Subject: Beetle soldering kit, 3,000 a year

Hello,

We pack electronics kits and sell them to school suppliers and club shops, who build them into their own beginners' soldering courses. They want something that does more than blink. Please design us a solder-it-yourself LED bug: a small vibrating beetle robot with six legs and antennae that drifts over a desk by itself while its two eyes flash.

We expect to sell 3,000 kits a year. Everything in the bag, battery included, should cost us no more than €4.50. We order circuit boards and components, and two people bag them by hand. There is no money for moulds or other dedicated tooling.

The learner is 14 or older and has never soldered. He or she has an iron, side cutters and small pliers, and nothing else. One lesson is enough for about 25 joints, so please stay within that, and leave the learner no part so small that it needs tweezers. Switching it on and changing the battery must be possible with bare fingers.

Once built, the beetle goes home in a box that the courses already use, 90 x 80 x 25 mm inside. Ready to run, it should weigh less than 15 g, so that a fall from the desk does no harm. It runs on 3 V from a battery that any supermarket sells, and one battery should last about three hours. It is used indoors on smooth desk tops.

Everything must comply with RoHS.

Kind regards

The designer's answer:

## What has to shake, and how hard

The beetle must slip on its own feet, so the shaking force has to exceed its weight clearly. My mass budget is 11.7 g, or 0.115 N. The other loads are small. If only one foot touches on one side, that leg carries about half the weight, 0.057 N. The real limits are the battery's current, the 15 g, and a learner with an iron and pliers.

## The battery decides the rest

Everything except the battery and its holder comes to about 7.6 g. One AAA cell weighs about 11.5 g, which already breaks the 15 g limit, and 3 V would take two. A CR2032 gives 3 V, weighs 3 g and is sold everywhere.

Its weakness is current. I set 30 mA as the limit for a coin cell. An ordinary coin vibration motor takes 60 mA or more, so I specify a low-current winding in the same 10 x 3 mm can: 75 ohms, 25 mA running at 3 V, starting at 1.8 V.

Even so, a standing motor and two lit LEDs wired straight to a fresh cell of 10 ohms would draw 33 + 2 x 10 = 53 mA. Two resistors bring that down: 22 ohms in the motor's return and 68 ohms in the eyes' common return. The start then takes 35 mA with both eyes lit and 3 V / 107 ohms = 28 mA with them dark. Running, the mean is 23 mA, or about 0.068 W.

## A coin motor on the thorax

A cylindrical pager motor would also shake the beetle, but it needs a cradle and swings an open weight next to fingers and leads. The coin motor is closed and sticks down with its own tape.

On a fresh cell it turns at about 9,400 rpm, 984 rad/s. Its unbalance of 0.6 g mm gives 0.6 x 10⁻⁶ x 984² = 0.58 N, five times the weight. The body moves about 0.6 / 11.7 = 0.05 mm each way. The bearing is the motor's own sintered bush; there is no gearing.

Starting is the tight point. At 1.8 V I estimate 0.007 mN m in the worst rotor position, against 0.006 mN m of brush friction. That has to be tested on bought motors.

## The board is the body

A separate acrylic body, cut as a beetle from 2 mm sheet, would add about 1,300 mm² x 2 mm x 1.19 g/cm³ = 3 g and leave only 0.3 g under the mass limit for its screws. It would also cost money and do nothing that the circuit board can't do. So the board itself is cut as a beetle, 58 x 29 mm, in 1.6 mm FR4, the ordinary and cheapest thickness.

The parts stand in one row on the back: eyes at 4.5 mm from the front, motor at 18, switch at 27.3, cell holder at 43.1. That leaves 1.5 mm between motor and switch and 2 mm between switch and holder. The belly carries only solder and trimmed ends.

The board house etches, drills, plates and routes the boards in panels, with no dedicated tool. Routing asks for rounded inside corners; the tightest has a 0.5 mm radius and needs a 1 mm cutter. The same house places the two resistors, size 0603, which would need tweezers. They sit in the 7 mm opening in the holder's floor, under the cell, so the holder must be bought with that opening.

## Legs that a beginner can make

Legs routed from board material would be free of bending work, but 1.6 mm FR4 hardly springs. Steel wire springs well but is hard to bend with small pliers and harder to solder. I choose 0.8 mm silver-plated copper wire. It takes solder at once, and a foot that misses the table can be bent down again. The six legs and two antennae use about 0.3 m of it.

Each leg rises from its hole, passes 1 mm or more over the board's edge and comes down to an upturned foot, which slides instead of digging in. The front pair reaches forward, the middle pair sideways and the rear pair back. The feet touch at about 5, 25 and 49 mm from the front, and the centre of mass lies near 32 mm, well inside them.

The wire's section modulus is 0.050 mm³. The rear foot is 25 mm from its root, so half the weight gives 0.057 x 25 / 0.050 = 29 MPa; soft copper takes a set at about 60. The shaking adds roughly 3 x 115,000 x 0.4 x 0.05 / 25² = 11 MPa.

A swept leg is stiffer one way than another, and that should turn slipping into drift. How fast and in which direction, only a built beetle will show.

## Bought parts, leads and fingers

The LEDs are 3 mm green types with a flasher chip inside, so the board needs no timing circuit. The slide switch has a knob standing 5 mm above its shell, which a finger finds easily. The cell slips under two lips at a slant and its tail is pressed down past a spring clip. The holder's side walls stop 1.4 mm below the cell's top, so fingers can grip the rim.

The only cables are the motor's two leads. Each makes a free loop over the neck, so the shaking does not pull on its joint.

## Building it in one lesson

Every part goes in from above and is soldered from below: eyes, switch, holder, motor leads. The wires come last, because legs would be in the way of all the other joints. Then the feet are levelled on the desk and the cell goes in. The wires have no stop or key, so each must be held with pliers until its joint has frozen. With iron and solder that takes three hands, so it stays open: before release each wire needs a stop, which means another part or another bend.

For service, the cell changes by hand and legs are bent back. Anything else is unsoldered.

## Check against the brief

- **Volume and tooling:** met for the board and the wires, which need no mould or dedicated tool. A source for 3,000 low-current motors a year is still to be confirmed.
- **€4.50:** not costed. The board as body, wire legs and catalogue parts serve it. The low-current motor works against it. Prices for everything in the bag, lid and resistor placing included, have to be added up before release.
- **25 joints:** met, with 19. Whether the lesson also leaves time to bend eight wires has to be tried with a beginner.
- **No tweezers:** met, since the resistors come placed. Each LED's two pads are only 0.64 mm apart, so a solder bridge at one can short both eyes, which are wired in parallel. The pads must become ovals 1.5 mm wide, which leaves 1.04 mm.
- **Bare fingers:** provided for in switch and holder; the force to free the cell is to be tested.
- **Box of 90 x 80 x 25 mm:** met, at about 76 x 68 x 19 mm over antennae, toes and switch knob.
- **Under 15 g:** met without the lid that the cell still needs, at an estimated 11.7 g.
- **3 V, supermarket battery:** met, with one CR2032.
- **Three hours:** to be tested. At this drain I expect a quarter of the cell's 220 mAh; 55 mAh / 20.6 mA is 2.7 hours. That is about three, but the quarter is a guess. If the test gives less, the motor must draw less.
- **Drifts over a smooth desk:** to be tested.
- **Eyes flash:** not shown up to the cell's end. A fresh cell gives each eye 4.3 mA when both are lit. A spent cell holds 2.8 V - 18 ohms x 22 mA = 2.40 V, which leaves each eye (2.40 - 1.9) V / (55 + 2 x 68) ohms = 2.6 mA, which is dim. That is 1.9 V + 55 ohms x 2.6 mA = 2.04 V, and the flasher needs 2 V. Those 0.04 V rest on an assumed die voltage, so the supplier has to confirm from what voltage it flashes. With 150 ohms in the common return it would get 1.5 mA and 1.98 V, just too little. The motor then has to start between flashes, on 2.8 V x 75 / (75 + 22 + 18) = 1.83 V with the spent cell's 18 ohms; both are to be tested on such a cell.
- **RoHS:** to be confirmed with the suppliers. The solder is lead-free Sn99.3Cu0.7; the other parts must be ordered as compliant.

Three weak spots remain. With both eyes lit on a fresh cell, the starting current passes my own 30 mA limit by 5 mA, and does so at every flash if the rotor is blocked. At the cell's end the standing motor gets 1.78 V with both eyes lit, just under the 1.8 V that it needs to start, and only 1.83 V between flashes. Both call for another motor: with 105 ohms, and still starting at 1.8 V, it would bring the first down to 30 mA and get 1.96 V in the second. Whether it can be bought and shakes hard enough must be settled first. And the cell comes out without a tool, so the beetle must be kept from small children. A swallowed cell burns a child's gullet, so it needs a lid that fingers open only with two separate movements at once, bought or routed from board material. The lid must weigh clearly less than the 3.3 g that are left, and adds to the price. How it latches, with only 3.5 mm of board on each side of the holder, is still to be shown.

## A loose cell

Keeping the cell from small children is missed: the model that follows has no lid. Its latch, weight and price have to be worked out before the release, for children's sake.

design.py (build123d, millimetres) builds the pieces and their assembly, and ends with product, the parts list, where each made piece names the folder of its shop programs. Its other words: bodies: what moves as one, the first standing still; joins: how the copies of a body hold; joints: a tree, each at 0 in the pose drawn; holds_by: the pair that keeps a setting, or hand, or load; stops: copies that meet at the end of a range; cables: drawn only; order: each copy with the way it comes from, and how far; show: about six seconds of the product at work; limbs: a latch, tab or flap that bends as part of its piece; yearly: how many are made in a year; spec: the ratings, loads, sizes and flows of such a product; turn: leaves its place by turning; drives: what moves each axis.

FILE: design.py
"""Green vibrating beetle: a soldering kit whose board is its body.

A coin motor shakes the board, six wire legs turn the shaking into drift, and two LEDs flash.
x runs sideways from the centre line, y rearward from the front of the eye lobes, z up from the table.
"""

from math import cos, radians, sqrt, tan

from build123d import *


# Board
BOARD_W, BOARD_L, BOARD_T = 29, 58, 1.6
BELLY = 6.5  # underside of the board above the table
BACK = BELLY + BOARD_T  # the face that carries the parts
HEAD_W, HEAD_L, LOBE_CUT = 25.5, 8.8, 2.15
NOTCH_W, NOTCH_L = 7.4, 2.5
NECK_W, NECK_Y = 13, 9.9  # to the sharp corner
THORAX_W = 21.7
WAIST_W, WAIST_Y = 15.7, 28.6  # to the sharp corner
TAIL_W = 10.6
CORNER_R, NECK_R, WAIST_R = 1, 1.2, 1
TRACK_W = 0.8
RIM_W, RIM_INSET = 0.3, 0.7

# Places on the board
EYE_X, EYE_Y = 8.3, 4.5
ANTENNA_X, ANTENNA_Y = 2, 5.5
LEAD_X, LEAD_Y = 3.2, 11.5
MOTOR_Y = 18
SWITCH_Y = 27.3
LEG_X, LEG_Y, LEG_PITCH = 8, 16, 8.15
FRONT_Y, MIDDLE_Y, REAR_Y = (LEG_Y + k * LEG_PITCH for k in range(3))
CELL_Y = 43.1
MINUS_Y, HOLDER_PITCH = 35, 20
PLUS_Y = MINUS_Y + HOLDER_PITCH

MOTOR_RESISTOR, EYE_RESISTOR = 22, 68  # ohms, each in the return of its load
RESISTOR_X = 2.4
THIN_TRACK_W, VIA_HOLE, VIA_PAD = 0.5, 0.3, 0.6  # their tracks on the top face and their one tented via

# Plated holes and their pads
LEG_HOLE, LEG_PAD, ANTENNA_PAD = 1.0, 2.6, 2.2
LED_HOLE, LED_PAD = 0.9, 1.9
LEAD_HOLE, LEAD_PAD = 0.8, 2.1
SWITCH_HOLE, SWITCH_PAD, SWITCH_PAD_L = 1.1, 1.9, 3.8
HOLDER_HOLE, HOLDER_PAD = 1.1, 3.2
DOME_H, FILLET_H = 0.9, 0.4  # solder under and on the board
TRIM = 1.0  # wires and leads are cut off this far under the board
PIN_END = -BOARD_T - TRIM

# Legs and antennae of the +x side: corners of the wire's centre line (x, y, z) and the bend radius at each.
# A foot's height is worked out, so that the outside of its bend touches the table.
WIRE_D = 0.8
HIP_R = 1.2
WIRE_CHAMFER = 0.1  # burr taken off both cut ends
LEG_SWAY = 0.8  # degrees that a leg springs fore and aft without taking a set: 0.3 at the foot, under 50 MPa
ANTENNA_Z = BACK + 1.7
ANTENNA = dict(root=(ANTENNA_X, ANTENNA_Y), hip=ANTENNA_Z, bends=[((ANTENNA_X, 0, ANTENNA_Z), 25), ((4.6, -12.5, ANTENNA_Z), 12)], tip=(13.5, -18, ANTENNA_Z))
FRONT_LEG = dict(root=(LEG_X, FRONT_Y), hip=BACK + 2, bends=[((21.5, FRONT_Y, 7.5), 4.5)], foot=((26, 4.5), 2), tip=(28.2, 2, 2.2))
MIDDLE_LEG = dict(root=(LEG_X, MIDDLE_Y), hip=BACK + 1.5, bends=[((22, 23, 12.7), 8.5)], foot=((29.8, 24.8), 2), tip=(34, MIDDLE_Y, 2))
REAR_LEG = dict(root=(LEG_X, REAR_Y), hip=BACK + 3, bends=[((23, 31.3, 6), 6)], foot=((27, 50.3), 1.5), tip=(27.8, 50.8, 4.6))

# Coin motor 10 x 3, heights from the underside of its base
MOTOR_D, MOTOR_H, MOTOR_EDGE = 10, 3, 0.4
TAPE_D, TAPE_T = 9.5, 0.2
FOAM_D, FOAM_T = 9, 0.5
TAB_W, TAB_END, TAB_H, TAB_GROOVE = 2.6, 6.8, 0.9, 0.5
LEAD_D, LEAD_GAP = 0.6, 1.2
LOOP_X, LOOP_Y, LOOP_R, LOOP_LOW, LOOP_HIGH = 7, 7.2, 3, 0.7, 1.3  # each lead's loop: outermost x, foremost y, heights over the board
MOTOR_WALL, FLEX_T = 0.2, 0.1
SPINDLE_D, COLLAR_D, COLLAR_Z = 0.6, 1.2, 0.7
MAGNET_D, MAGNET_BORE, MAGNET_T, POLES = 8.8, 4.6, 0.7, 4
WASHER_T = 0.1
WASHER_Z = MOTOR_H - MOTOR_WALL - WASHER_T  # under the lid: the brushes hold the rotor up against it, whichever way the motor lies
BUSH_D, BUSH_L, BUSH_PLAY = 1.6, 1.9, 0.04
ROTOR_D, ROTOR_T, COMMUTATOR_Z, COMMUTATOR_T, SEGMENTS = 9, 1.1, 1.25, 0.15, 6
ROTOR_Z = COMMUTATOR_Z + COMMUTATOR_T
COIL_D, COIL_BORE, COIL_R, COIL_ANGLES = 3.4, 1.4, 2.65, (210, 330)  # 570 turns of 0.035 wire each, 1 mN m an ampere
WEIGHT_R, WEIGHT_ANGLE = 2.8, 120  # 0.6 g mm of unbalance, 1 N at full speed
BRUSH_R, BRUSH_L, BRUSH_W, BRUSH_T = 1.5, 2.2, 0.3, 0.03
BRUSH_PRESS = 0.07  # drawn free: 6 mN each on the commutator, 0.006 mN m of friction in all
BRUSH_ANGLES = (0, 360 / POLES)  # plus and minus stand one pole apart; the poles are clocked to them
MOTOR_RPM, MOTOR_VOLTS, MOTOR_AMPS, MOTOR_OHMS, START_VOLTS = 12000, 3, 0.025, 75, 1.8  # low-current winding, 40 mA at stall
RUN_RPM = 9400  # on a fresh cell, which gives it about 2.35 V through its resistor

# Flashing LED, T-1
LED_D, LED_H, LED_FLANGE, LED_FLANGE_H, LED_PITCH, LED_LEAD = 3, 5.3, 3.8, 1, 2.54, 0.5
LED_AMPS = 0.02  # at 3 V; a 570 nm green die of 1.9 V behind the chip's 55 ohms, so it flashes from 2 V
FLASH_HZ, FLASH_BEATS = 1.5, 4  # lit for one beat in four
FRAME_H, POST_X, ANVIL_X = 2.8, 0.6, 0.3  # lead frame in the lens

# Slide switch, heights from the board
SWITCH_L, SWITCH_W, SWITCH_H, SHELL_T = 10.5, 5.5, 5.5, 0.3
SWITCH_PITCH, SWITCH_TRAVEL = 3, 3
KNOB, KNOB_TOP, KNOB_RIBS = 3, 10.5, 6
WAFER_Z, WAFER_T = 0.4, 1.2
CLINCH_X, CLINCH_W, CLINCH_L = 4.5, 1.2, 1.1
DETENT_Z, DETENT_W, DETENT_H = 3.5, 1.4, 0.7
SLIDER_L, SLIDER_PLAY = 6.9, 0.1
PIN_W, PIN_T, BLADE_W, BLADE_TOP = 0.8, 0.3, 1.6, 3
BRIDGE_L, BRIDGE_W, BRIDGE_T, BRIDGE_Z, BRIDGE_TOP = 3.8, 1.4, 0.1, 2.1, 4.2
BRIDGE_PRESS = 0.1  # drawn free: each jaw springs open this far on the blades
BLADE_CHAMFER = 0.1  # leads the jaws onto a blade

# Cell: IEC 60086 CR2032, plus face up
CELL_D, CELL_H, CELL_EDGE = 20, 3.2, 0.4  # the largest
CELL_LEAST_D, CELL_LEAST_H = 19.7, 2.9  # the smallest
POLE_D, POLE_H, SEAL_D = 17.6, 0.3, 18.5  # minus cap and its seal

# Cell holder, about the centre of its bore, heights from the board
CUP_D, CUP_BORE = 22, CELL_D + 0.3  # seat for IEC 60086 CR2032
CUP_FLOOR, CUP_SIDE, CUP_FRONT = 1.2, 3.1, 5.7
CUP_RAMP = (-8.6, -4.6)  # y where the front wall begins and ends its fall
CELL_TOP = CUP_FLOOR + CELL_H + 0.1  # the leaf lifts every cell against the lips and claws
CELL_SHIFT = (CUP_BORE - CELL_D) / 2  # and the clip pushes it against the front wall
LIP_ANGLE, LIP_SPAN, LIP_R = 29, 14, 9.6
LIP_Y = -LIP_R * cos(radians(LIP_ANGLE + LIP_SPAN / 2))  # their rear corners, about which the cell swings in
DIP_Y, DIP = -5, 0.3
LUG_W, LUG_END, LUG_H, LUG_RAMP = 7.6, 12.7, 7.5, 2.5
POCKET_W, POCKET_L, SLOT_W, SLOT_H = 5.8, 3, 1.4, 4.4
RIB_W, RIB_L, RIB_H = 0.7, 1, 6.5
GATE_D, GATE_X, GATE_Z = 0.8, -2.7, 1.6
RECESS_W, RECESS_Z = 4.2, 0.6
OPENING_D = 7  # in the middle of the floor

# The holder's two contacts are drawn free, and are sized to press on the smallest cell
STRIP_T, STRIP_R = 0.2, 0.7
CLIP_PRESS = 0.2  # 1 N on the smallest cell's rim, 2.4 N over 0.5 on the largest
LEAF_PRESS = 0.35  # 0.8 N under the lowest cell, 1.5 N over 0.65 under the highest
CLIP_W, CLIP_BACK_W, CLIP_TOP, CLIP_CORNER = 4.2, 5, 6.8, 0.6
CLIP_SPRING_W, CLIP_SLIT = 3.1, 1.1
CLIP_LOW, CLIP_LOOP, CLIP_WAIST, CLIP_KNEE, CLIP_FLARE = 0.1, 1.4, 3, 4, 0.2
CLAW_L, CLAW_HOOK = 0.7, 0.25  # they catch by 0.45, and rise level as the clip is pushed back
LEAF_W, LEAF_SLIT, LEAF_FORK, LEAF_CREST, LEAF_END = 3, 0.6, -5, 2.5, 4

ON_FLOOR = (Align.CENTER, Align.CENTER, Align.MIN)
SIDES = (1, -1)
LED_PINS = [(s * EYE_X + k * LED_PITCH / 2, EYE_Y) for s in SIDES for k in SIDES]
ANTENNA_PINS = [(s * ANTENNA_X, ANTENNA_Y) for s in SIDES]
LEAD_PINS = [(s * LEAD_X, LEAD_Y) for s in SIDES]
LEG_PINS = [(s * LEG_X, y) for y in (FRONT_Y, MIDDLE_Y, REAR_Y) for s in SIDES]
SWITCH_PINS = [(k * SWITCH_PITCH, SWITCH_Y) for k in (1, 0, -1)]
HOLDER_PINS = [(0, PLUS_Y), (0, MINUS_Y)]


# ---------------------------------------------------------------- board

def body_corners():
    """Head, thorax and abdomen; every edge is straight or at 45 degrees. Gives (x, y, radius) all round."""
    head, neck, thorax, waist, abdomen = (w / 2 for w in (HEAD_W, NECK_W, THORAX_W, WAIST_W, BOARD_W))
    r = CORNER_R
    half = [(NOTCH_W / 2, NOTCH_L, r), (NOTCH_W / 2 + NOTCH_L, 0, r), (head - LOBE_CUT, 0, r), (head, LOBE_CUT, r),
            (head, HEAD_L - LOBE_CUT, r), (head - LOBE_CUT, HEAD_L, r), (neck + NECK_Y - HEAD_L, HEAD_L, r / 2), (neck, NECK_Y, NECK_R),
            (thorax, NECK_Y + thorax - neck, r), (thorax, WAIST_Y - thorax + waist, r), (waist, WAIST_Y, WAIST_R),
            (abdomen, WAIST_Y + abdomen - waist, r), (abdomen, BOARD_L - abdomen + TAIL_W / 2, r), (TAIL_W / 2, BOARD_L, r)]
    return half + [(-x, y, radius) for x, y, radius in reversed(half)]


def make_body_board():
    with BuildPart() as board:
        with BuildSketch() as outline:
            Polygon(*[(x, y) for x, y, _ in body_corners()], align=None)
            for x, y, radius in body_corners():
                fillet(outline.vertices().sort_by_distance((x, y, 0))[0], radius)
        extrude(amount=BOARD_T, dir=(0, 0, 1))
        for places, d in ((LED_PINS, LED_HOLE), (ANTENNA_PINS + LEG_PINS, LEG_HOLE), (LEAD_PINS, LEAD_HOLE),
                          (SWITCH_PINS, SWITCH_HOLE), (HOLDER_PINS, HOLDER_HOLE)):
            with Locations(*places):
                Hole(d / 2)
    return board.part


# ---------------------------------------------------------------- legs and antennae

def bend_at(before, corner, after, radius):
    """Start, middle, end and centre of the arc that rounds a corner."""
    into, out = (corner - before).normalized(), (after - corner).normalized()
    reach = radius * tan(radians(into.get_angle(out)) / 2)
    inward = (out - into).normalized()
    centre = corner + inward * sqrt(radius ** 2 + reach ** 2)
    return corner - into * reach, centre - inward * radius, corner + out * reach, centre


def wire_corners(wire, side=1):
    """Corners and bend radii of a wire, about the point where it leaves the board's top face."""
    corners = [Vector(*wire["root"], BACK + PIN_END), Vector(*wire["root"], wire["hip"]), *(Vector(p) for p, _ in wire["bends"])]
    radii, tip = [HIP_R, *(r for _, r in wire["bends"])], Vector(wire["tip"])
    if "foot" in wire:
        foot, radius = Vector(wire["foot"][0]), wire["foot"][1]
        for _ in range(20):
            lean = (foot - corners[-1]).cross(tip - foot).normalized().Z
            sole = bend_at(corners[-1], foot, tip, radius)[3].Z - radius * sqrt(1 - lean ** 2) - WIRE_D / 2
            foot -= Vector(0, 0, sole)
        corners.append(foot)
        radii.append(radius)
    root = Vector(*wire["root"], BACK)
    return [Vector(side * p.X, p.Y, p.Z) for p in (c - root for c in (*corners, tip))], radii


def bent_wire(wire, side=1):
    corners, radii = wire_corners(wire, side)
    with BuildPart() as part:
        with BuildLine() as path:
            last = corners[0]
            for before, corner, after, radius in zip(corners, corners[1:], corners[2:], radii):
                start, middle, end, _ = bend_at(before, corner, after, radius)
                Line(last, start)
                ThreePointArc(start, middle, end)
                last = end
            Line(last, corners[-1])
        with BuildSketch(Plane.XY.offset(PIN_END)):
            Circle(WIRE_D / 2)
        sweep(path=path.wire())
        chamfer(part.faces().filter_by(GeomType.PLANE).edges(), WIRE_CHAMFER)
    return part.part


def make_left_antenna():
    return bent_wire(ANTENNA)


def make_right_antenna():
    return bent_wire(ANTENNA, side=-1)


def make_left_front_leg():
    return bent_wire(FRONT_LEG)


def make_right_front_leg():
    return bent_wire(FRONT_LEG, side=-1)


def make_left_middle_leg():
    """It bows forward to its knee, falls back to its foot, and turns its toe forward again."""
    return bent_wire(MIDDLE_LEG)


def make_right_middle_leg():
    return bent_wire(MIDDLE_LEG, side=-1)


def make_left_rear_leg():
    return bent_wire(REAR_LEG)


def make_right_rear_leg():
    return bent_wire(REAR_LEG, side=-1)


# ---------------------------------------------------------------- coin motor

def ring(outer, bore, z, height):
    with BuildPart() as part:
        with BuildSketch(Plane.XY.offset(z)):
            Circle(outer / 2)
            if bore:
                Circle(bore / 2, mode=Mode.SUBTRACT)
        extrude(amount=height)
    return part.part


def strip(points, thickness, radius=0):
    """The section of a bent strip along these points."""
    with BuildSketch() as section:
        with BuildLine():
            if radius:
                FilletPolyline(*points, radius=radius)
            else:
                Polyline(*points)
            offset(amount=thickness, side=Side.LEFT, kind=Kind.INTERSECTION)
        make_face()
    return section.sketch


def make_motor_tape():
    return ring(TAPE_D, 0, -TAPE_T, TAPE_T)


def make_motor_foam_pad():
    return ring(FOAM_D, 0, MOTOR_H, FOAM_T)


def make_motor_base():
    with BuildPart() as base:
        with BuildSketch():
            Circle(MOTOR_D / 2)
            Rectangle(TAB_W, TAB_END, align=(Align.CENTER, Align.MAX))
        extrude(amount=MOTOR_WALL)
        Cylinder(COLLAR_D / 2, COLLAR_Z, align=ON_FLOOR)
        Hole(SPINDLE_D / 2)
    return base.part


def make_motor_can():
    with BuildPart() as can:
        with Locations((0, 0, MOTOR_WALL)):
            Cylinder(MOTOR_D / 2, MOTOR_H - MOTOR_WALL, align=ON_FLOOR)
        fillet(can.edges().group_by(Axis.Z)[-1], MOTOR_EDGE)
        offset(amount=-MOTOR_WALL, openings=can.faces().sort_by(Axis.Z)[0])
        Hole(SPINDLE_D / 2)
        with Locations((0, -MOTOR_D / 2, MOTOR_WALL)):
            Box(TAB_W, 2, FLEX_T, align=ON_FLOOR, mode=Mode.SUBTRACT)  # way out for the flexible circuit
    return can.part


def make_motor_spindle():
    return ring(SPINDLE_D, 0, 0, MOTOR_H)


def make_motor_flex_circuit():
    """Carries the brushes inside and, under a bead of resin on the tab, both leads."""
    with BuildPart() as flex:
        with BuildSketch(Plane.XY.offset(MOTOR_WALL)):
            Circle(MAGNET_D / 2)
            Rectangle(TAB_W, TAB_END, align=(Align.CENTER, Align.MAX))
            Circle(COLLAR_D / 2, mode=Mode.SUBTRACT)
        extrude(amount=FLEX_T)
        with Locations((0, -TAB_END, MOTOR_WALL)):
            Box(TAB_W, TAB_END - MOTOR_D / 2 - 0.1, TAB_H, align=(Align.CENTER, Align.MIN, Align.MIN))
        fillet(flex.edges().group_by(Axis.Z)[-1], 0.3)
        with BuildSketch(Plane.XZ):
            with Locations((0, MOTOR_WALL + TAB_H)):
                Circle(TAB_GROOVE / 2)  # the resin sinks between the two joints
        extrude(amount=TAB_END, mode=Mode.SUBTRACT)
    return flex.part


def make_motor_magnet():
    return ring(MAGNET_D, MAGNET_BORE, MOTOR_WALL + FLEX_T, MAGNET_T)


def make_motor_brush():
    low, high = MOTOR_WALL + FLEX_T, COMMUTATOR_Z + BRUSH_PRESS - BRUSH_T
    with BuildPart() as brush:
        with BuildSketch(Plane.YZ.offset(BRUSH_R)):
            add(strip([(-BRUSH_L / 2, low), (-BRUSH_L / 4, low), (BRUSH_L / 3, high), (BRUSH_L / 2, high)], BRUSH_T))
        extrude(amount=BRUSH_W / 2, both=True)
    return brush.part


def make_motor_thrust_washer():
    return ring(BUSH_D, SPINDLE_D, WASHER_Z, WASHER_T)


def make_motor_bush():
    return ring(BUSH_D, SPINDLE_D + BUSH_PLAY, WASHER_Z - BUSH_L, BUSH_L)


def make_motor_commutator():
    """Opposite segments are linked into three pairs. The two coils lie in series across them, with their junction on the middle pair."""
    with BuildPart() as disc:
        add(ring(ROTOR_D, BUSH_D, COMMUTATOR_Z, COMMUTATOR_T))
        with BuildSketch(Plane.XY.offset(COMMUTATOR_Z)):
            with PolarLocations(BRUSH_R, SEGMENTS):
                Rectangle(1.2, 0.1)
        extrude(amount=0.035, mode=Mode.SUBTRACT)  # gaps between the copper segments
    return disc.part


def make_motor_coil():
    return ring(COIL_D, COIL_BORE, ROTOR_Z, ROTOR_T)


def sector(inner, outer, z, height, middle, span):
    """A part of a ring, span degrees wide about the direction middle."""
    with BuildPart() as part:
        with BuildSketch(Plane.XZ.rotated((0, 0, middle - span / 2))):
            with Locations((inner, z)):
                Rectangle(outer - inner, height, align=(Align.MIN, Align.MIN))
        revolve(axis=Axis.Z, revolution_arc=span)
    return part.part


def make_motor_weight():
    return sector(WEIGHT_R, ROTOR_D / 2, ROTOR_Z, ROTOR_T, 90, WEIGHT_ANGLE)


COIL_PLACES = [Rot(0, 0, a) * Pos(COIL_R, 0) for a in COIL_ANGLES]


def make_motor_rotor():
    """Resin moulded round the bush, the coils and the weight."""
    with BuildPart() as rotor:
        add(ring(ROTOR_D, BUSH_D, ROTOR_Z, ROTOR_T))
        add(make_motor_weight(), mode=Mode.SUBTRACT)
        with Locations(*COIL_PLACES):
            Hole(COIL_D / 2)
    return rotor.part


# ---------------------------------------------------------------- LED

def led_lead(side, reach):
    """One lead with its part of the frame, which reaches inward to x = reach."""
    outer, inner = side * (LED_PITCH + LED_LEAD) / 2, side * (LED_PITCH - LED_LEAD) / 2
    shoulder = side * (LED_D / 2 - 0.4)
    with BuildPart() as lead:
        with BuildSketch(Plane.XZ):
            Polygon((inner, PIN_END), (outer, PIN_END), (outer, 0.5), (shoulder, LED_FLANGE_H), (shoulder, FRAME_H),
                    (reach, FRAME_H), (reach, FRAME_H - 0.8), (side * POST_X, LED_FLANGE_H), (inner, 0.3), align=None)
        extrude(amount=LED_LEAD / 2, both=True)
    return lead.part


def make_led_anode():
    return led_lead(1, POST_X)  # the post, which also carries the flasher chip


def make_led_cathode():
    return led_lead(-1, ANVIL_X)  # the anvil, which carries the die


def make_led_lens():
    with BuildPart() as lens:
        with BuildSketch(Plane.XZ):
            with BuildLine():
                Polyline((0, LED_H), (0, 0), (LED_FLANGE / 2, 0), (LED_FLANGE / 2, LED_FLANGE_H), (LED_D / 2, LED_FLANGE_H), (LED_D / 2, LED_H - LED_D / 2))
                RadiusArc((LED_D / 2, LED_H - LED_D / 2), (0, LED_H), -LED_D / 2)
            make_face()
        revolve(axis=Axis.Z)
        with Locations((-LED_FLANGE / 2, 0)):
            Box(0.5, LED_FLANGE, LED_FLANGE_H, align=ON_FLOOR, mode=Mode.SUBTRACT)  # flat on the cathode's side
        add([make_led_anode(), make_led_cathode()], mode=Mode.SUBTRACT)
    return lens.part


# ---------------------------------------------------------------- slide switch

SWITCH_INSIDE = SWITCH_W - 2 * SHELL_T
WAFER_TOP = WAFER_Z + WAFER_T


def make_switch_shell():
    with BuildPart() as shell:
        with BuildSketch(Plane.YZ) as channel:
            Rectangle(SWITCH_W, SWITCH_H, align=(Align.CENTER, Align.MIN))
            fillet(channel.vertices().group_by(Axis.Y)[-1], 0.5)
            Rectangle(SWITCH_INSIDE, SWITCH_H - SHELL_T, align=(Align.CENTER, Align.MIN), mode=Mode.SUBTRACT)
        extrude(amount=SWITCH_L / 2, both=True)
        with BuildSketch(Plane.XY.offset(SWITCH_H)):
            RectangleRounded(KNOB + SWITCH_TRAVEL, KNOB + 0.4, 0.2)  # the window's ends stop the knob
        extrude(amount=-SHELL_T, mode=Mode.SUBTRACT)
        with BuildSketch(Plane.XY.offset(WAFER_Z)):
            with GridLocations(2 * CLINCH_X, SWITCH_W - CLINCH_L, 2, 2):
                Rectangle(CLINCH_W, CLINCH_L)  # tabs clinched under the wafer
        extrude(amount=-SHELL_T)
        with BuildSketch(*[Plane.XZ.offset(s * SWITCH_W / 2) for s in SIDES]):  # V-shaped dents of the detent
            Polygon((0, DETENT_Z), (DETENT_W / 2, DETENT_Z + DETENT_H), (-DETENT_W / 2, DETENT_Z + DETENT_H), align=None)
        extrude(amount=SHELL_T / 2, both=True, mode=Mode.SUBTRACT)
    return shell.part


def make_switch_pin():
    with BuildPart() as pin:
        with BuildSketch(Plane.XZ):
            with Locations((0, PIN_END)):
                Rectangle(PIN_W, WAFER_TOP - PIN_END, align=(Align.CENTER, Align.MIN))
            with Locations((0, WAFER_TOP)):
                Rectangle(BLADE_W, BLADE_TOP - WAFER_TOP, align=(Align.CENTER, Align.MIN))
        extrude(amount=PIN_T / 2, both=True)
        chamfer(pin.edges().filter_by(Axis.Z).group_by(Axis.Z)[-1], BLADE_CHAMFER)
    return pin.part


def make_switch_wafer():
    with BuildPart() as wafer:
        with BuildSketch(Plane.XY.offset(WAFER_Z)):
            Rectangle(SWITCH_L, SWITCH_INSIDE)
            with GridLocations(SWITCH_PITCH, 0, len(SWITCH_PINS), 1):
                Rectangle(PIN_W, PIN_T, mode=Mode.SUBTRACT)
        extrude(amount=WAFER_T)
    return wafer.part


def make_switch_slider():
    top, rib = SWITCH_H - SHELL_T - SLIDER_PLAY, KNOB / KNOB_RIBS
    with BuildPart() as slider:
        with Locations((0, 0, WAFER_TOP)):
            Box(SLIDER_L, SWITCH_INSIDE - SLIDER_PLAY, top - WAFER_TOP, align=ON_FLOOR)
            Box(SLIDER_L, PIN_T + 0.4, BLADE_TOP - WAFER_TOP + 0.2, align=ON_FLOOR, mode=Mode.SUBTRACT)  # way for the blades
            Box(BRIDGE_L, BRIDGE_W + SLIDER_PLAY, BRIDGE_TOP - WAFER_TOP, align=ON_FLOOR, mode=Mode.SUBTRACT)  # pocket for the contact, with room to spring
        with BuildSketch(Plane.XY.offset(top)):
            RectangleRounded(KNOB, KNOB, 0.2)
        extrude(amount=KNOB_TOP - top)
        with Locations(*[Location((k * rib - KNOB / 2, 0, KNOB_TOP), (0, 45, 0)) for k in range(KNOB_RIBS + 1)]):
            Box(0.28, KNOB, 0.28, mode=Mode.SUBTRACT)  # grip
    return slider.part


def make_switch_contact():
    """A bronze clip that pinches the middle blade and one outer blade."""
    wide, pinch, top = BRIDGE_W / 2 - BRIDGE_T, PIN_T / 2 - BRIDGE_PRESS, BRIDGE_TOP - BRIDGE_T
    half = [(pinch, BRIDGE_Z), (pinch, BLADE_TOP - 0.3), (wide, BLADE_TOP + 0.5), (wide, top)]
    with BuildPart() as contact:
        with BuildSketch(Plane.YZ):
            add(strip([(0, top), *half[::-1]], BRIDGE_T))
            mirror(about=Plane.YZ)
        extrude(amount=BRIDGE_L / 2, both=True)
    return contact.part


# ---------------------------------------------------------------- cell and holder

CLIP_Y, LEAF_Y = PLUS_Y - CELL_Y, MINUS_Y - CELL_Y


def make_holder_cup():
    with BuildPart() as cup:
        with BuildSketch() as plan:
            Circle(CUP_D / 2)
            Rectangle(LUG_W, LUG_END, align=(Align.CENTER, Align.MIN))
            fillet([v for v in plan.vertices() if abs(abs(v.X) - LUG_W / 2) < 1e-6 and v.Y < LUG_END - 1], 1)
        extrude(amount=LUG_H)
        with BuildSketch(Plane.YZ):  # high at the front, low at the sides for the fingers
            Polygon((-CUP_D, CUP_FRONT), (CUP_RAMP[0], CUP_FRONT), (CUP_RAMP[1], CUP_SIDE), (0, CUP_SIDE), (0, LUG_H), (-CUP_D, LUG_H), align=None)
        extrude(amount=CUP_D, both=True, mode=Mode.SUBTRACT)
        with BuildSketch(Plane.XZ):  # cheeks that rise to the lug
            Polygon((LUG_W / 2, LUG_H), (LUG_W / 2 + LUG_RAMP, CUP_SIDE), (CUP_D, CUP_SIDE), (CUP_D, LUG_H), align=None)
            mirror(about=Plane.YZ)
        extrude(amount=-LUG_END, mode=Mode.SUBTRACT)
        with Locations((0, 0, CUP_FLOOR)):
            Cylinder(CUP_BORE / 2, LUG_H, align=ON_FLOOR, mode=Mode.SUBTRACT)
        with BuildSketch(Plane.XY.offset(CUP_FLOOR)):  # the floor dips at the front, for the edge of the tilted cell
            Circle(CUP_BORE / 2)
            with Locations((0, DIP_Y)):
                Rectangle(CUP_D, CUP_D, align=(Align.CENTER, Align.MIN), mode=Mode.SUBTRACT)
        extrude(amount=-DIP, mode=Mode.SUBTRACT)
        for side in SIDES:
            middle = -90 + side * LIP_ANGLE
            with BuildSketch(Plane.XZ.rotated((0, 0, middle - LIP_SPAN / 2))):  # lip over the cell
                Polygon((LIP_R, CELL_TOP), (CUP_BORE / 2, CELL_TOP), (CUP_BORE / 2, CUP_FRONT - 0.3), (LIP_R, CELL_TOP + 0.4), align=None)
            revolve(axis=Axis.Z, revolution_arc=LIP_SPAN)
            add(sector(LIP_R - 0.5, CUP_BORE / 2, 0, CUP_FLOOR - DIP, middle, LIP_SPAN), mode=Mode.SUBTRACT)  # window under it
        with Locations((0, CLIP_Y + STRIP_T / 2, RECESS_Z)):
            Box(POCKET_W, POCKET_L, LUG_H, align=(Align.CENTER, Align.MAX, Align.MIN), mode=Mode.SUBTRACT)  # pocket for the plus clip
            Box(CLIP_SPRING_W + 0.3, POCKET_L, RECESS_Z, align=(Align.CENTER, Align.MAX, Align.MAX), mode=Mode.SUBTRACT)  # open under its loop
        with Locations(*[(s * (POCKET_W - RIB_W) / 2, CLIP_Y - STRIP_T / 2) for s in SIDES]):
            Box(RIB_W, RIB_L, RIB_H, align=(Align.CENTER, Align.MAX, Align.MIN))  # ribs that hold the clip's back plate
        with Locations((0, LEAF_Y - STRIP_T / 2, RECESS_Z)):
            Box(RECESS_W, LEAF_END - LEAF_Y + 1.5, CUP_FLOOR, align=(Align.CENTER, Align.MIN, Align.MIN), mode=Mode.SUBTRACT)  # recess for the minus leaf
        Cylinder(OPENING_D / 2, CUP_FLOOR, align=ON_FLOOR, mode=Mode.SUBTRACT)  # floor opening
        with BuildSketch(Plane.XZ.offset(-LUG_END)):
            with Locations((GATE_X, GATE_Z)):
                Circle(GATE_D / 2)  # gate mark
        extrude(amount=0.15, mode=Mode.SUBTRACT)
        with Locations((0, LUG_END)):
            Box(SLOT_W, 2 * (LUG_END - CLIP_Y) + SLOT_W, SLOT_H, align=ON_FLOOR, mode=Mode.SUBTRACT)  # slot for the plus pin
        with Locations((0, LEAF_Y)):
            Box(SLOT_W, SLOT_W, RECESS_Z, align=ON_FLOOR, mode=Mode.SUBTRACT)  # opening for the minus pin
    return cup.part


def make_holder_plus_clip():
    """A slit U spring that hangs from its back plate: its knee presses on the cell's rim, and two claws hook over the plus face."""
    face = CELL_LEAST_D - CUP_BORE / 2 - CLIP_PRESS
    back, front, low, shoulder = CLIP_Y - STRIP_T / 2, face + STRIP_T, CLIP_LOW + STRIP_T, CLIP_TOP - CLIP_CORNER
    with BuildPart() as clip:
        with BuildSketch(Plane.YZ):
            add(strip([(back, CLIP_WAIST), (back, low), (back - CLIP_LOOP, low), (front, CLIP_KNEE), (front + CLIP_FLARE, CLIP_TOP)], STRIP_T, STRIP_R))
        extrude(amount=CLIP_W / 2, both=True)
        with BuildSketch(Plane.XZ):  # the front plate over its two spring strips
            Polygon((CLIP_SLIT / 2, 0), (CLIP_SPRING_W / 2, 0), (CLIP_SPRING_W / 2, CLIP_WAIST), (CLIP_W / 2, CLIP_KNEE), (CLIP_W / 2, shoulder),
                    (CLIP_W / 4, CLIP_TOP), (0, CLIP_TOP), (0, CLIP_WAIST), (CLIP_SLIT / 2, CLIP_WAIST), align=None)
            mirror(about=Plane.YZ)
            with Locations((0, shoulder)):
                Rectangle(CLIP_W / 2, 1.2, align=(Align.CENTER, Align.MAX), mode=Mode.SUBTRACT)  # window for a fingernail
        extrude(amount=-LUG_END, mode=Mode.INTERSECT)
        with BuildSketch(Plane.XZ.offset(-CLIP_Y)):  # the back plate, the strips' upper ends, and the pin, which is lanced out of the slit
            with Locations((0, SLOT_H)):
                Rectangle(CLIP_BACK_W, CLIP_TOP - SLOT_H, align=(Align.CENTER, Align.MIN))
                Rectangle(CLIP_SPRING_W, SLOT_H - CLIP_WAIST, align=(Align.CENTER, Align.MAX))
                Rectangle(CLIP_SLIT, SLOT_H - CLIP_WAIST, align=(Align.CENTER, Align.MAX), mode=Mode.SUBTRACT)
                Rectangle(PIN_W, SLOT_H - PIN_END, align=(Align.CENTER, Align.MAX))
        extrude(amount=STRIP_T / 2, both=True)
        with BuildSketch(*[Plane.YZ.offset(x) for x in (CLIP_W / 2 - STRIP_T, -CLIP_W / 2)]):  # claws with their lead-in
            Polygon((face - CLAW_L, CELL_TOP - CLAW_HOOK), (front, CELL_TOP), (front, shoulder), (face - CLAW_L, CELL_TOP + 0.1), align=None)
        extrude(amount=STRIP_T)
    return clip.part


def make_holder_minus_leaf():
    """A forked leaf that presses up on the cell's minus face."""
    crest = CELL_TOP - CELL_LEAST_H + LEAF_PRESS - STRIP_T
    with BuildPart() as leaf:
        with BuildSketch(Plane.YZ):
            add(strip([(LEAF_Y - STRIP_T / 2, RECESS_Z), (LEAF_FORK, RECESS_Z), (LEAF_CREST, crest), (LEAF_END, crest - 0.15)], STRIP_T, STRIP_R))
        extrude(amount=LEAF_W / 2, both=True)
        with Locations((0, LEAF_FORK)):
            Box(LEAF_SLIT, CELL_D, CELL_TOP, align=(Align.CENTER, Align.MIN, Align.MIN), mode=Mode.SUBTRACT)
        with Locations((0, (LEAF_Y + LEAF_FORK) / 2, RECESS_Z)):
            with GridLocations(0, 1.4, 1, 2):
                Box(RECESS_W, 0.6, STRIP_T, align=ON_FLOOR)  # barbs that hold it in the recess
        with Locations((0, LEAF_Y, PIN_END)):
            Box(PIN_W, STRIP_T, RECESS_Z - PIN_END, align=ON_FLOOR)
    return leaf.part


def make_cell():
    with BuildPart() as cell:
        with Locations((0, 0, POLE_H)):
            Cylinder(CELL_D / 2, CELL_H - POLE_H, align=ON_FLOOR)  # the can is plus
        fillet(cell.edges().filter_by(GeomType.CIRCLE), CELL_EDGE)
        Cylinder(POLE_D / 2, POLE_H, align=ON_FLOOR)
        fillet(cell.edges().group_by(Axis.Z)[0], POLE_H / 2)
        add(ring(SEAL_D, POLE_D, POLE_H, 0.1), mode=Mode.SUBTRACT)
    return cell.part


# ---------------------------------------------------------------- solder

def solder_joint(hole, pad, lead=None, top_pad=None):
    """Solder that fills a plated hole round its lead, domes the lower pad and, where there is room, rises on the upper one."""
    with BuildPart() as joint:
        with BuildSketch(Plane.XZ):
            with BuildLine():
                top = [(hole / 2, 0), (top_pad / 2, 0), (WIRE_D / 2 + 0.05, FILLET_H), (0, FILLET_H)] if top_pad else [(hole / 2, 0), (0, 0)]
                Polyline((pad / 2, -BOARD_T), (hole / 2, -BOARD_T), *top, (0, -BOARD_T - DOME_H))
                TangentArc((0, -BOARD_T - DOME_H), (pad / 2, -BOARD_T), tangent=(1, 0))
            make_face()
        revolve(axis=Axis.Z)
        if lead is not None:
            add(lead, mode=Mode.SUBTRACT)
    return joint.part


def flat_lead(width, thickness):
    with BuildPart() as lead:
        Box(width, thickness, -2 * PIN_END)
    return lead.part


def make_leg_solder():
    return solder_joint(LEG_HOLE, LEG_PAD, ring(WIRE_D, 0, PIN_END, FILLET_H - PIN_END), LEG_PAD)


def make_antenna_solder():
    return solder_joint(LEG_HOLE, ANTENNA_PAD, ring(WIRE_D, 0, PIN_END, FILLET_H - PIN_END), ANTENNA_PAD)


def make_lead_solder():
    """The lead's fine strands are soaked in it."""
    return solder_joint(LEAD_HOLE, LEAD_PAD, top_pad=LEAD_PAD)


def make_led_solder():
    return solder_joint(LED_HOLE, LED_PAD, flat_lead(LED_LEAD, LED_LEAD))


def make_holder_solder():
    return solder_joint(HOLDER_HOLE, HOLDER_PAD, flat_lead(PIN_W, STRIP_T), SLOT_W)


def make_switch_solder():
    with BuildPart() as joint:
        with BuildSketch(Plane.XY.offset(-BOARD_T)):
            SlotOverall(SWITCH_PAD_L, SWITCH_PAD, rotation=90)
        extrude(amount=-DOME_H)
        fillet(joint.edges().group_by(Axis.Z)[0], DOME_H - 0.05)
        with Locations((0, 0, -BOARD_T)):
            Cylinder(SWITCH_HOLE / 2, BOARD_T, align=ON_FLOOR)
        add(flat_lead(PIN_W, PIN_T), mode=Mode.SUBTRACT)
    return joint.part


def on_board(x, y, turn=0):
    return Location((x, y, BACK), (0, 0, turn))


if __name__ == "__main__":
    motor = Pos(0, 0, TAPE_T) * on_board(0, MOTOR_Y)
    switch = on_board(0, SWITCH_Y)
    slider = Pos(-SWITCH_TRAVEL / 2, 0) * switch  # off
    holder = on_board(0, CELL_Y)
    eyes = [on_board(EYE_X, EYE_Y), on_board(-EYE_X, EYE_Y, 180)]  # anodes outward
    brush, coil, pin = make_motor_brush(), make_motor_coil(), make_switch_pin()
    lens, anode, cathode = make_led_lens(), make_led_anode(), make_led_cathode()
    assembly = Compound(children=[
        Pos(0, 0, BELLY) * make_body_board(),  # Body board-1
        on_board(ANTENNA_X, ANTENNA_Y) * make_left_antenna(),  # Left antenna-1
        on_board(-ANTENNA_X, ANTENNA_Y) * make_right_antenna(),  # Right antenna-1
        on_board(LEG_X, FRONT_Y) * make_left_front_leg(),  # Left front leg-1
        on_board(-LEG_X, FRONT_Y) * make_right_front_leg(),  # Right front leg-1
        on_board(LEG_X, MIDDLE_Y) * make_left_middle_leg(),  # Left middle leg-1
        on_board(-LEG_X, MIDDLE_Y) * make_right_middle_leg(),  # Right middle leg-1
        on_board(LEG_X, REAR_Y) * make_left_rear_leg(),  # Left rear leg-1
        on_board(-LEG_X, REAR_Y) * make_right_rear_leg(),  # Right rear leg-1
        motor * make_motor_tape(),  # Motor tape-1
        motor * make_motor_base(),  # Motor base-1
        motor * make_motor_can(),  # Motor can-1
        motor * make_motor_foam_pad(),  # Motor foam pad-1
        motor * make_motor_spindle(),  # Motor spindle-1
        motor * make_motor_flex_circuit(),  # Motor flex circuit-1
        motor * make_motor_magnet(),  # Motor magnet-1
        *[motor * Rot(0, 0, a) * brush for a in BRUSH_ANGLES],  # Motor brush
        motor * make_motor_thrust_washer(),  # Motor thrust washer-1
        motor * make_motor_bush(),  # Motor bush-1
        motor * make_motor_commutator(),  # Motor commutator-1
        motor * make_motor_rotor(),  # Motor rotor-1
        *[motor * place * coil for place in COIL_PLACES],  # Motor coil
        motor * make_motor_weight(),  # Motor weight-1
        *[eye * lens for eye in eyes],  # LED lens
        *[eye * anode for eye in eyes],  # LED anode
        *[eye * cathode for eye in eyes],  # LED cathode
        switch * make_switch_shell(),  # Switch shell-1
        switch * make_switch_wafer(),  # Switch wafer-1
        *[on_board(*p) * pin for p in SWITCH_PINS],  # Switch pin
        slider * make_switch_slider(),  # Switch slider-1
        slider * make_switch_contact(),  # Switch contact-1
        holder * make_holder_cup(),  # Holder cup-1
        holder * make_holder_plus_clip(),  # Holder plus clip-1
        holder * make_holder_minus_leaf(),  # Holder minus leaf-1
        Pos(0, -CELL_SHIFT, CELL_TOP - CELL_H) * holder * make_cell(),  # Cell-1
        *[on_board(*p) * make_leg_solder() for p in LEG_PINS],  # Leg solder
        *[on_board(*p) * make_antenna_solder() for p in ANTENNA_PINS],  # Antenna solder
        *[on_board(*p) * make_lead_solder() for p in LEAD_PINS],  # Lead solder
        *[on_board(*p) * make_led_solder() for p in LED_PINS],  # LED solder
        *[on_board(*p) * make_switch_solder() for p in SWITCH_PINS],  # Switch solder
        *[on_board(*p) * make_holder_solder() for p in HOLDER_PINS],  # Holder solder
    ])


def unit(bought, parts):
    """The parts of one bought unit, from name: (material, finish, grams)."""
    return {name: {"bought": bought, "material": material, "finish": finish, "grams": grams, "flexible": name in SPRINGY}
            for name, (material, finish, grams) in parts.items()}


def copies(name, count):
    return [f"{name}-{k + 1}" for k in range(count)]


def motor_lead(side, colour):
    """From the motor's tab in a free loop over the neck, down into its pad."""
    way = [((LEAD_GAP / 2, MOTOR_Y - TAB_END, LOOP_LOW), (0, -1, 0)), ((LOOP_X - LOOP_R, LOOP_Y, LOOP_LOW), (1, 0, 0)),
           ((LOOP_X, (LOOP_Y + LEAD_Y) / 2, LOOP_LOW), (0, 1, 0.2)), (((LOOP_X + LEAD_X) / 2, LEAD_Y, LOOP_HIGH), (-1, 0, 0)),
           ((LEAD_X, LEAD_Y, FILLET_H), (-0.6, 0, -1))]
    return {"d": LEAD_D, "finish": colour, "through": [["body", [side * x, y, BACK + z], [side * u, v, w]] for (x, y, z), (u, v, w) in way]}


SPRINGY = ("Motor brush", "Switch contact", "Holder plus clip", "Holder minus leaf")
WIRES = {"Left antenna": "left_antenna", "Right antenna": "right_antenna", "Left front leg": "left_front_leg", "Right front leg": "right_front_leg",
         "Left middle leg": "left_middle_leg", "Right middle leg": "right_middle_leg", "Left rear leg": "left_rear_leg", "Right rear leg": "right_rear_leg"}
LEGS = ["Left front leg-1", "Right front leg-1", "Left middle leg-1", "Right middle leg-1", "Left rear leg-1", "Right rear leg-1"]
LEG_AXES = [f"{side} {place} leg" for place in ("front", "middle", "rear") for side in ("left", "right")]
HIPS = [leg["hip"] for leg in (FRONT_LEG, MIDDLE_LEG, REAR_LEG) for _ in SIDES]
ANTENNAE = ["Left antenna-1", "Right antenna-1"]
ROTOR = ["Motor rotor-1", "Motor bush-1", "Motor commutator-1", *copies("Motor coil", 2), "Motor weight-1"]
STATOR = ["Motor can-1", "Motor base-1", "Motor tape-1", "Motor foam pad-1", "Motor spindle-1", "Motor flex circuit-1", "Motor magnet-1",
          *copies("Motor brush", 2), "Motor thrust washer-1"]
SLIDER = ["Switch slider-1", "Switch contact-1"]
SOLDERED = {"LED solder": ["LED anode-1", "LED cathode-1", "LED cathode-2", "LED anode-2"], "Switch solder": copies("Switch pin", 3),
            "Holder solder": ["Holder plus clip-1", "Holder minus leaf-1"], "Lead solder": [None, None], "Leg solder": LEGS, "Antenna solder": ANTENNAE}
FROM_ABOVE = {"from": [0, 0, 1], "travel": 15}


def soldering(name):
    return {"put": copies(name, len(SOLDERED[name])), "in_place": "poured"}  # melted in with an iron from below, one joint at a time


def wiring(name):
    return [step for wire, joint in zip(SOLDERED[name], copies(name, len(SOLDERED[name])))
            for step in ({"put": [wire], **FROM_ABOVE}, {"put": [joint], "in_place": "poured"})]  # melted in from below


def springing(name, leg, root, hip):
    """All of a leg beyond its hip springs about the upright there."""
    side, reach = (1 if root[0] > 0 else -1), 1.5 * HIP_R
    own_side = -1 if leg.startswith("Right") else 1
    inner, outer = sorted((own_side * reach, own_side * BOARD_W))
    return {"name": name, "of": leg, "box": [[inner, -BOARD_W, -2 * BACK], [outer, BOARD_W, BACK]],
            "at": [root[0] + side * reach, root[1], hip], "axis": [0, 0, side], "range": [-LEG_SWAY, LEG_SWAY]}


def running(beat):
    sway = {name: LEG_SWAY * (-1) ** beat for name in LEG_AXES}
    return {"move": {"rotor": 180 * (beat + 1), **sway}, "light": beat % FLASH_BEATS == 0, "seconds": round(1 / (FLASH_HZ * FLASH_BEATS), 2), "steady": True}


product = {
    "name": "Vibrating beetle robot, soldering kit",
    "yearly": 3000,
    "pieces": {
        "Body board": {"folder": "body_board", "material": "FR4", "finish": "green"},
        **{name: {"folder": folder, "material": "copper", "finish": "silver"} for name, folder in WIRES.items()},  # wire comes silver-plated
        **unit(f"coin vibration motor 10 x 3, brushed, low-current, {MOTOR_VOLTS} V {MOTOR_AMPS * 1000:g} mA, {MOTOR_OHMS} ohms, "
               f"starts at {START_VOLTS} V, {MOTOR_RPM} rpm, with leads and tape", {
            "Motor can": ("steel, nickel plated", "nickel", 0.24),
            "Motor base": ("steel, nickel plated", "nickel", 0.13),
            "Motor tape": ("acrylic foam tape", "grey foam", 0.01),
            "Motor foam pad": ("foam", "#34353a foam", 0.01),
            "Motor spindle": ("stainless steel", "stainless steel", 0.007),
            "Motor flex circuit": ("polyimide", "#b8862c plastic", 0.015),
            "Motor magnet": ("sintered NdFeB", "nickel", 0.24),
            "Motor brush": ("phosphor bronze", "bronze", 0.0002),
            "Motor thrust washer": ("PET", "white plastic", 0.0002),
            "Motor bush": ("sintered bronze", "bronze", 0.02),
            "Motor commutator": ("FR4", "gold", 0.02),
            "Motor rotor": ("PBT-GF30", "white plastic", 0.05),
            "Motor coil": ("copper", "copper", 0.05),
            "Motor weight": ("tungsten alloy", "steel", 0.25)}),
        **unit("flashing LED 3 mm, green 570 nm, milky lens, with flasher chip from 2 V, 1.5 Hz, duty 1/4, 3 V 20 mA", {
            "LED lens": ("epoxy", "#dfe3d3 plastic", 0.05),
            "LED anode": ("steel, tin plated", "tin", 0.011),
            "LED cathode": ("steel, tin plated", "tin", 0.015)}),
        **unit("slide switch SPDT, 10.5 x 5.5, 3 mm travel, lever 5, 0.3 A 30 V", {
            "Switch shell": ("steel", "#4b4f5a steel", 0.36),
            "Switch wafer": ("phenolic laminate", "#c98a2b plastic", 0.08),
            "Switch pin": ("brass", "silver", 0.015),
            "Switch slider": ("PA6", "black plastic", 0.17),
            "Switch contact": ("phosphor bronze", "bronze", 0.02)}),
        **unit("coin cell holder for CR2032, through-hole, pins 20 apart", {
            "Holder cup": ("PBT-GF30", "black plastic", 0.95),
            "Holder plus clip": ("spring steel", "nickel", 0.075),
            "Holder minus leaf": ("spring steel", "nickel", 0.055)}),
        "Cell": {"bought": "lithium coin cell CR2032, 3 V, 0.22 Ah", "material": "steel can with filling", "finish": "stainless steel", "grams": 3},
        # All 19 joints come from one reel of cored solder wire
        **{name: {"bought": f"solder Sn99.3Cu0.7, for one {name.split()[0]} pad", "material": "tin", "finish": "tin", "grams": grams}
           for name, grams in {"Leg solder": 0.028, "Antenna solder": 0.02, "Lead solder": 0.024, "LED solder": 0.015, "Switch solder": 0.04, "Holder solder": 0.036}.items()},
    },
    "bodies": {"body": ["Body board-1"], "rotor": ROTOR, "slider": SLIDER},
    "joins": [
        ["Motor tape-1", "Body board-1", "glue"],  # self-adhesive tape
        ["Cell-1", "Holder plus clip-1", "snap"],  # the clip's claws hold its tail, the cup's two lips its front
        *[[f"{name}-{k + 1}", other, "solder"] for name, leads in SOLDERED.items() for k, lead in enumerate(leads) for other in ("Body board-1", lead) if other],
    ],
    "joints": [
        {"name": "rotor", "type": "hinge", "on": "body", "moves": "rotor", "at": [0, MOTOR_Y, BACK + TAPE_T + ROTOR_Z], "axis": [0, 0, 1]},
        {"name": "switch", "type": "slide", "on": "body", "moves": "slider", "at": [0, SWITCH_Y, BACK + DETENT_Z], "axis": [1, 0, 0],
         "range": [0, SWITCH_TRAVEL], "holds_by": ["Switch slider-1", "Switch shell-1"]},
    ],
    "limbs": [springing(*leg) for leg in zip(LEG_AXES, LEGS, LEG_PINS, HIPS)],
    "stops": [{"joint": "switch", "at": end, "between": ["Switch slider-1", "Switch shell-1"]} for end in (0, SWITCH_TRAVEL)],
    "drives": [{"joint": "rotor", "by": ["Motor can-1", "Motor rotor-1"], "rated": 0.00002, "peak": 0.00003, "speed": RUN_RPM * 6, "brake": False}],
    # One rail: CR2032, 3 V, from the plus clip through the slide switch, which is also the stop. It has no fuse: the cell's 10 ohms limit a short.
    # Motor, 25 mA at 3 V (40 at stall): no driver; red lead from the switched pad, blue lead through R1, 22 ohms, to minus. It shakes with 0.6 N.
    # Two LEDs, 20 mA each at most, flashed by their own chips: on tracks from the switched pad, through R2, 68 ohms, to minus. No brake, encoder or sensor.
    # Cell                            Motor standing, eyes lit   Running, eyes dark / lit   An LED, alone / with the other   From the cell, mean / flash / start
    # fresh, 3.0 V, 10 ohms           2.05 V                     2.37 / 2.30 V              6.8 / 4.3 mA                     23 / 28 / 35 mA
    # part-used, 2.9 V, 15 ohms       1.89 V                     2.22 / 2.14 V              5.3 / 3.3 mA                     21 / 24 / 31 mA
    # at its end, 2.8 V, 18 ohms      1.78 V                     2.10 / 2.03 V              4.2 / 2.6 mA                     19 / 22 / 28 mA
    # The motor starts at 1.8 V; at the cell's end it gets that only between flashes, 1.83 V. R1 takes 17 mW of its 100. The drain is far over a coin cell's steady rating, so the cell gives about a quarter of its 0.22 Ah.
    "cables": [motor_lead(1, "red plastic"), motor_lead(-1, "#16307a plastic")],
    "order": [
        {"put": ["Body board-1"]},
        *[{"put": [f"LED {part}-{k}" for part in ("lens", "anode", "cathode")], **FROM_ABOVE} for k in (1, 2)],
        soldering("LED solder"),
        {"put": ["Switch shell-1", "Switch wafer-1", *copies("Switch pin", 3), *SLIDER], **FROM_ABOVE},
        soldering("Switch solder"),
        {"put": ["Holder cup-1", "Holder plus clip-1", "Holder minus leaf-1"], **FROM_ABOVE},
        soldering("Holder solder"),
        {"put": STATOR + ROTOR, **FROM_ABOVE},  # one closed unit; its two leads then go into their holes
        soldering("Lead solder"),
        *wiring("Leg solder"),  # the buyer then bends the soft legs until all six feet touch
        *wiring("Antenna solder"),
        # The cell goes under the two lips at a slant, and its tail is pressed down past the clip.
        {"put": ["Cell-1"], "turn": {"at": [0, CELL_Y + LIP_Y, BACK + CELL_TOP], "axis": [1, 0, 0], "angle": 22},
         "path": [[0, 1.5, 0.6], [0, 0, 15]]},
    ],
    "show": [
        {"move": {"switch": SWITCH_TRAVEL}, "seconds": 0.6},
        *[running(beat) for beat in range(28)],
        {"move": {"switch": 0, **dict.fromkeys(LEG_AXES, 0)}, "light": False, "seconds": 0.6},
    ],
    "spec": {"grams": 11, "volts": MOTOR_VOLTS, "watts": 0.068, "rpm": RUN_RPM, "run_hours": 3},
}
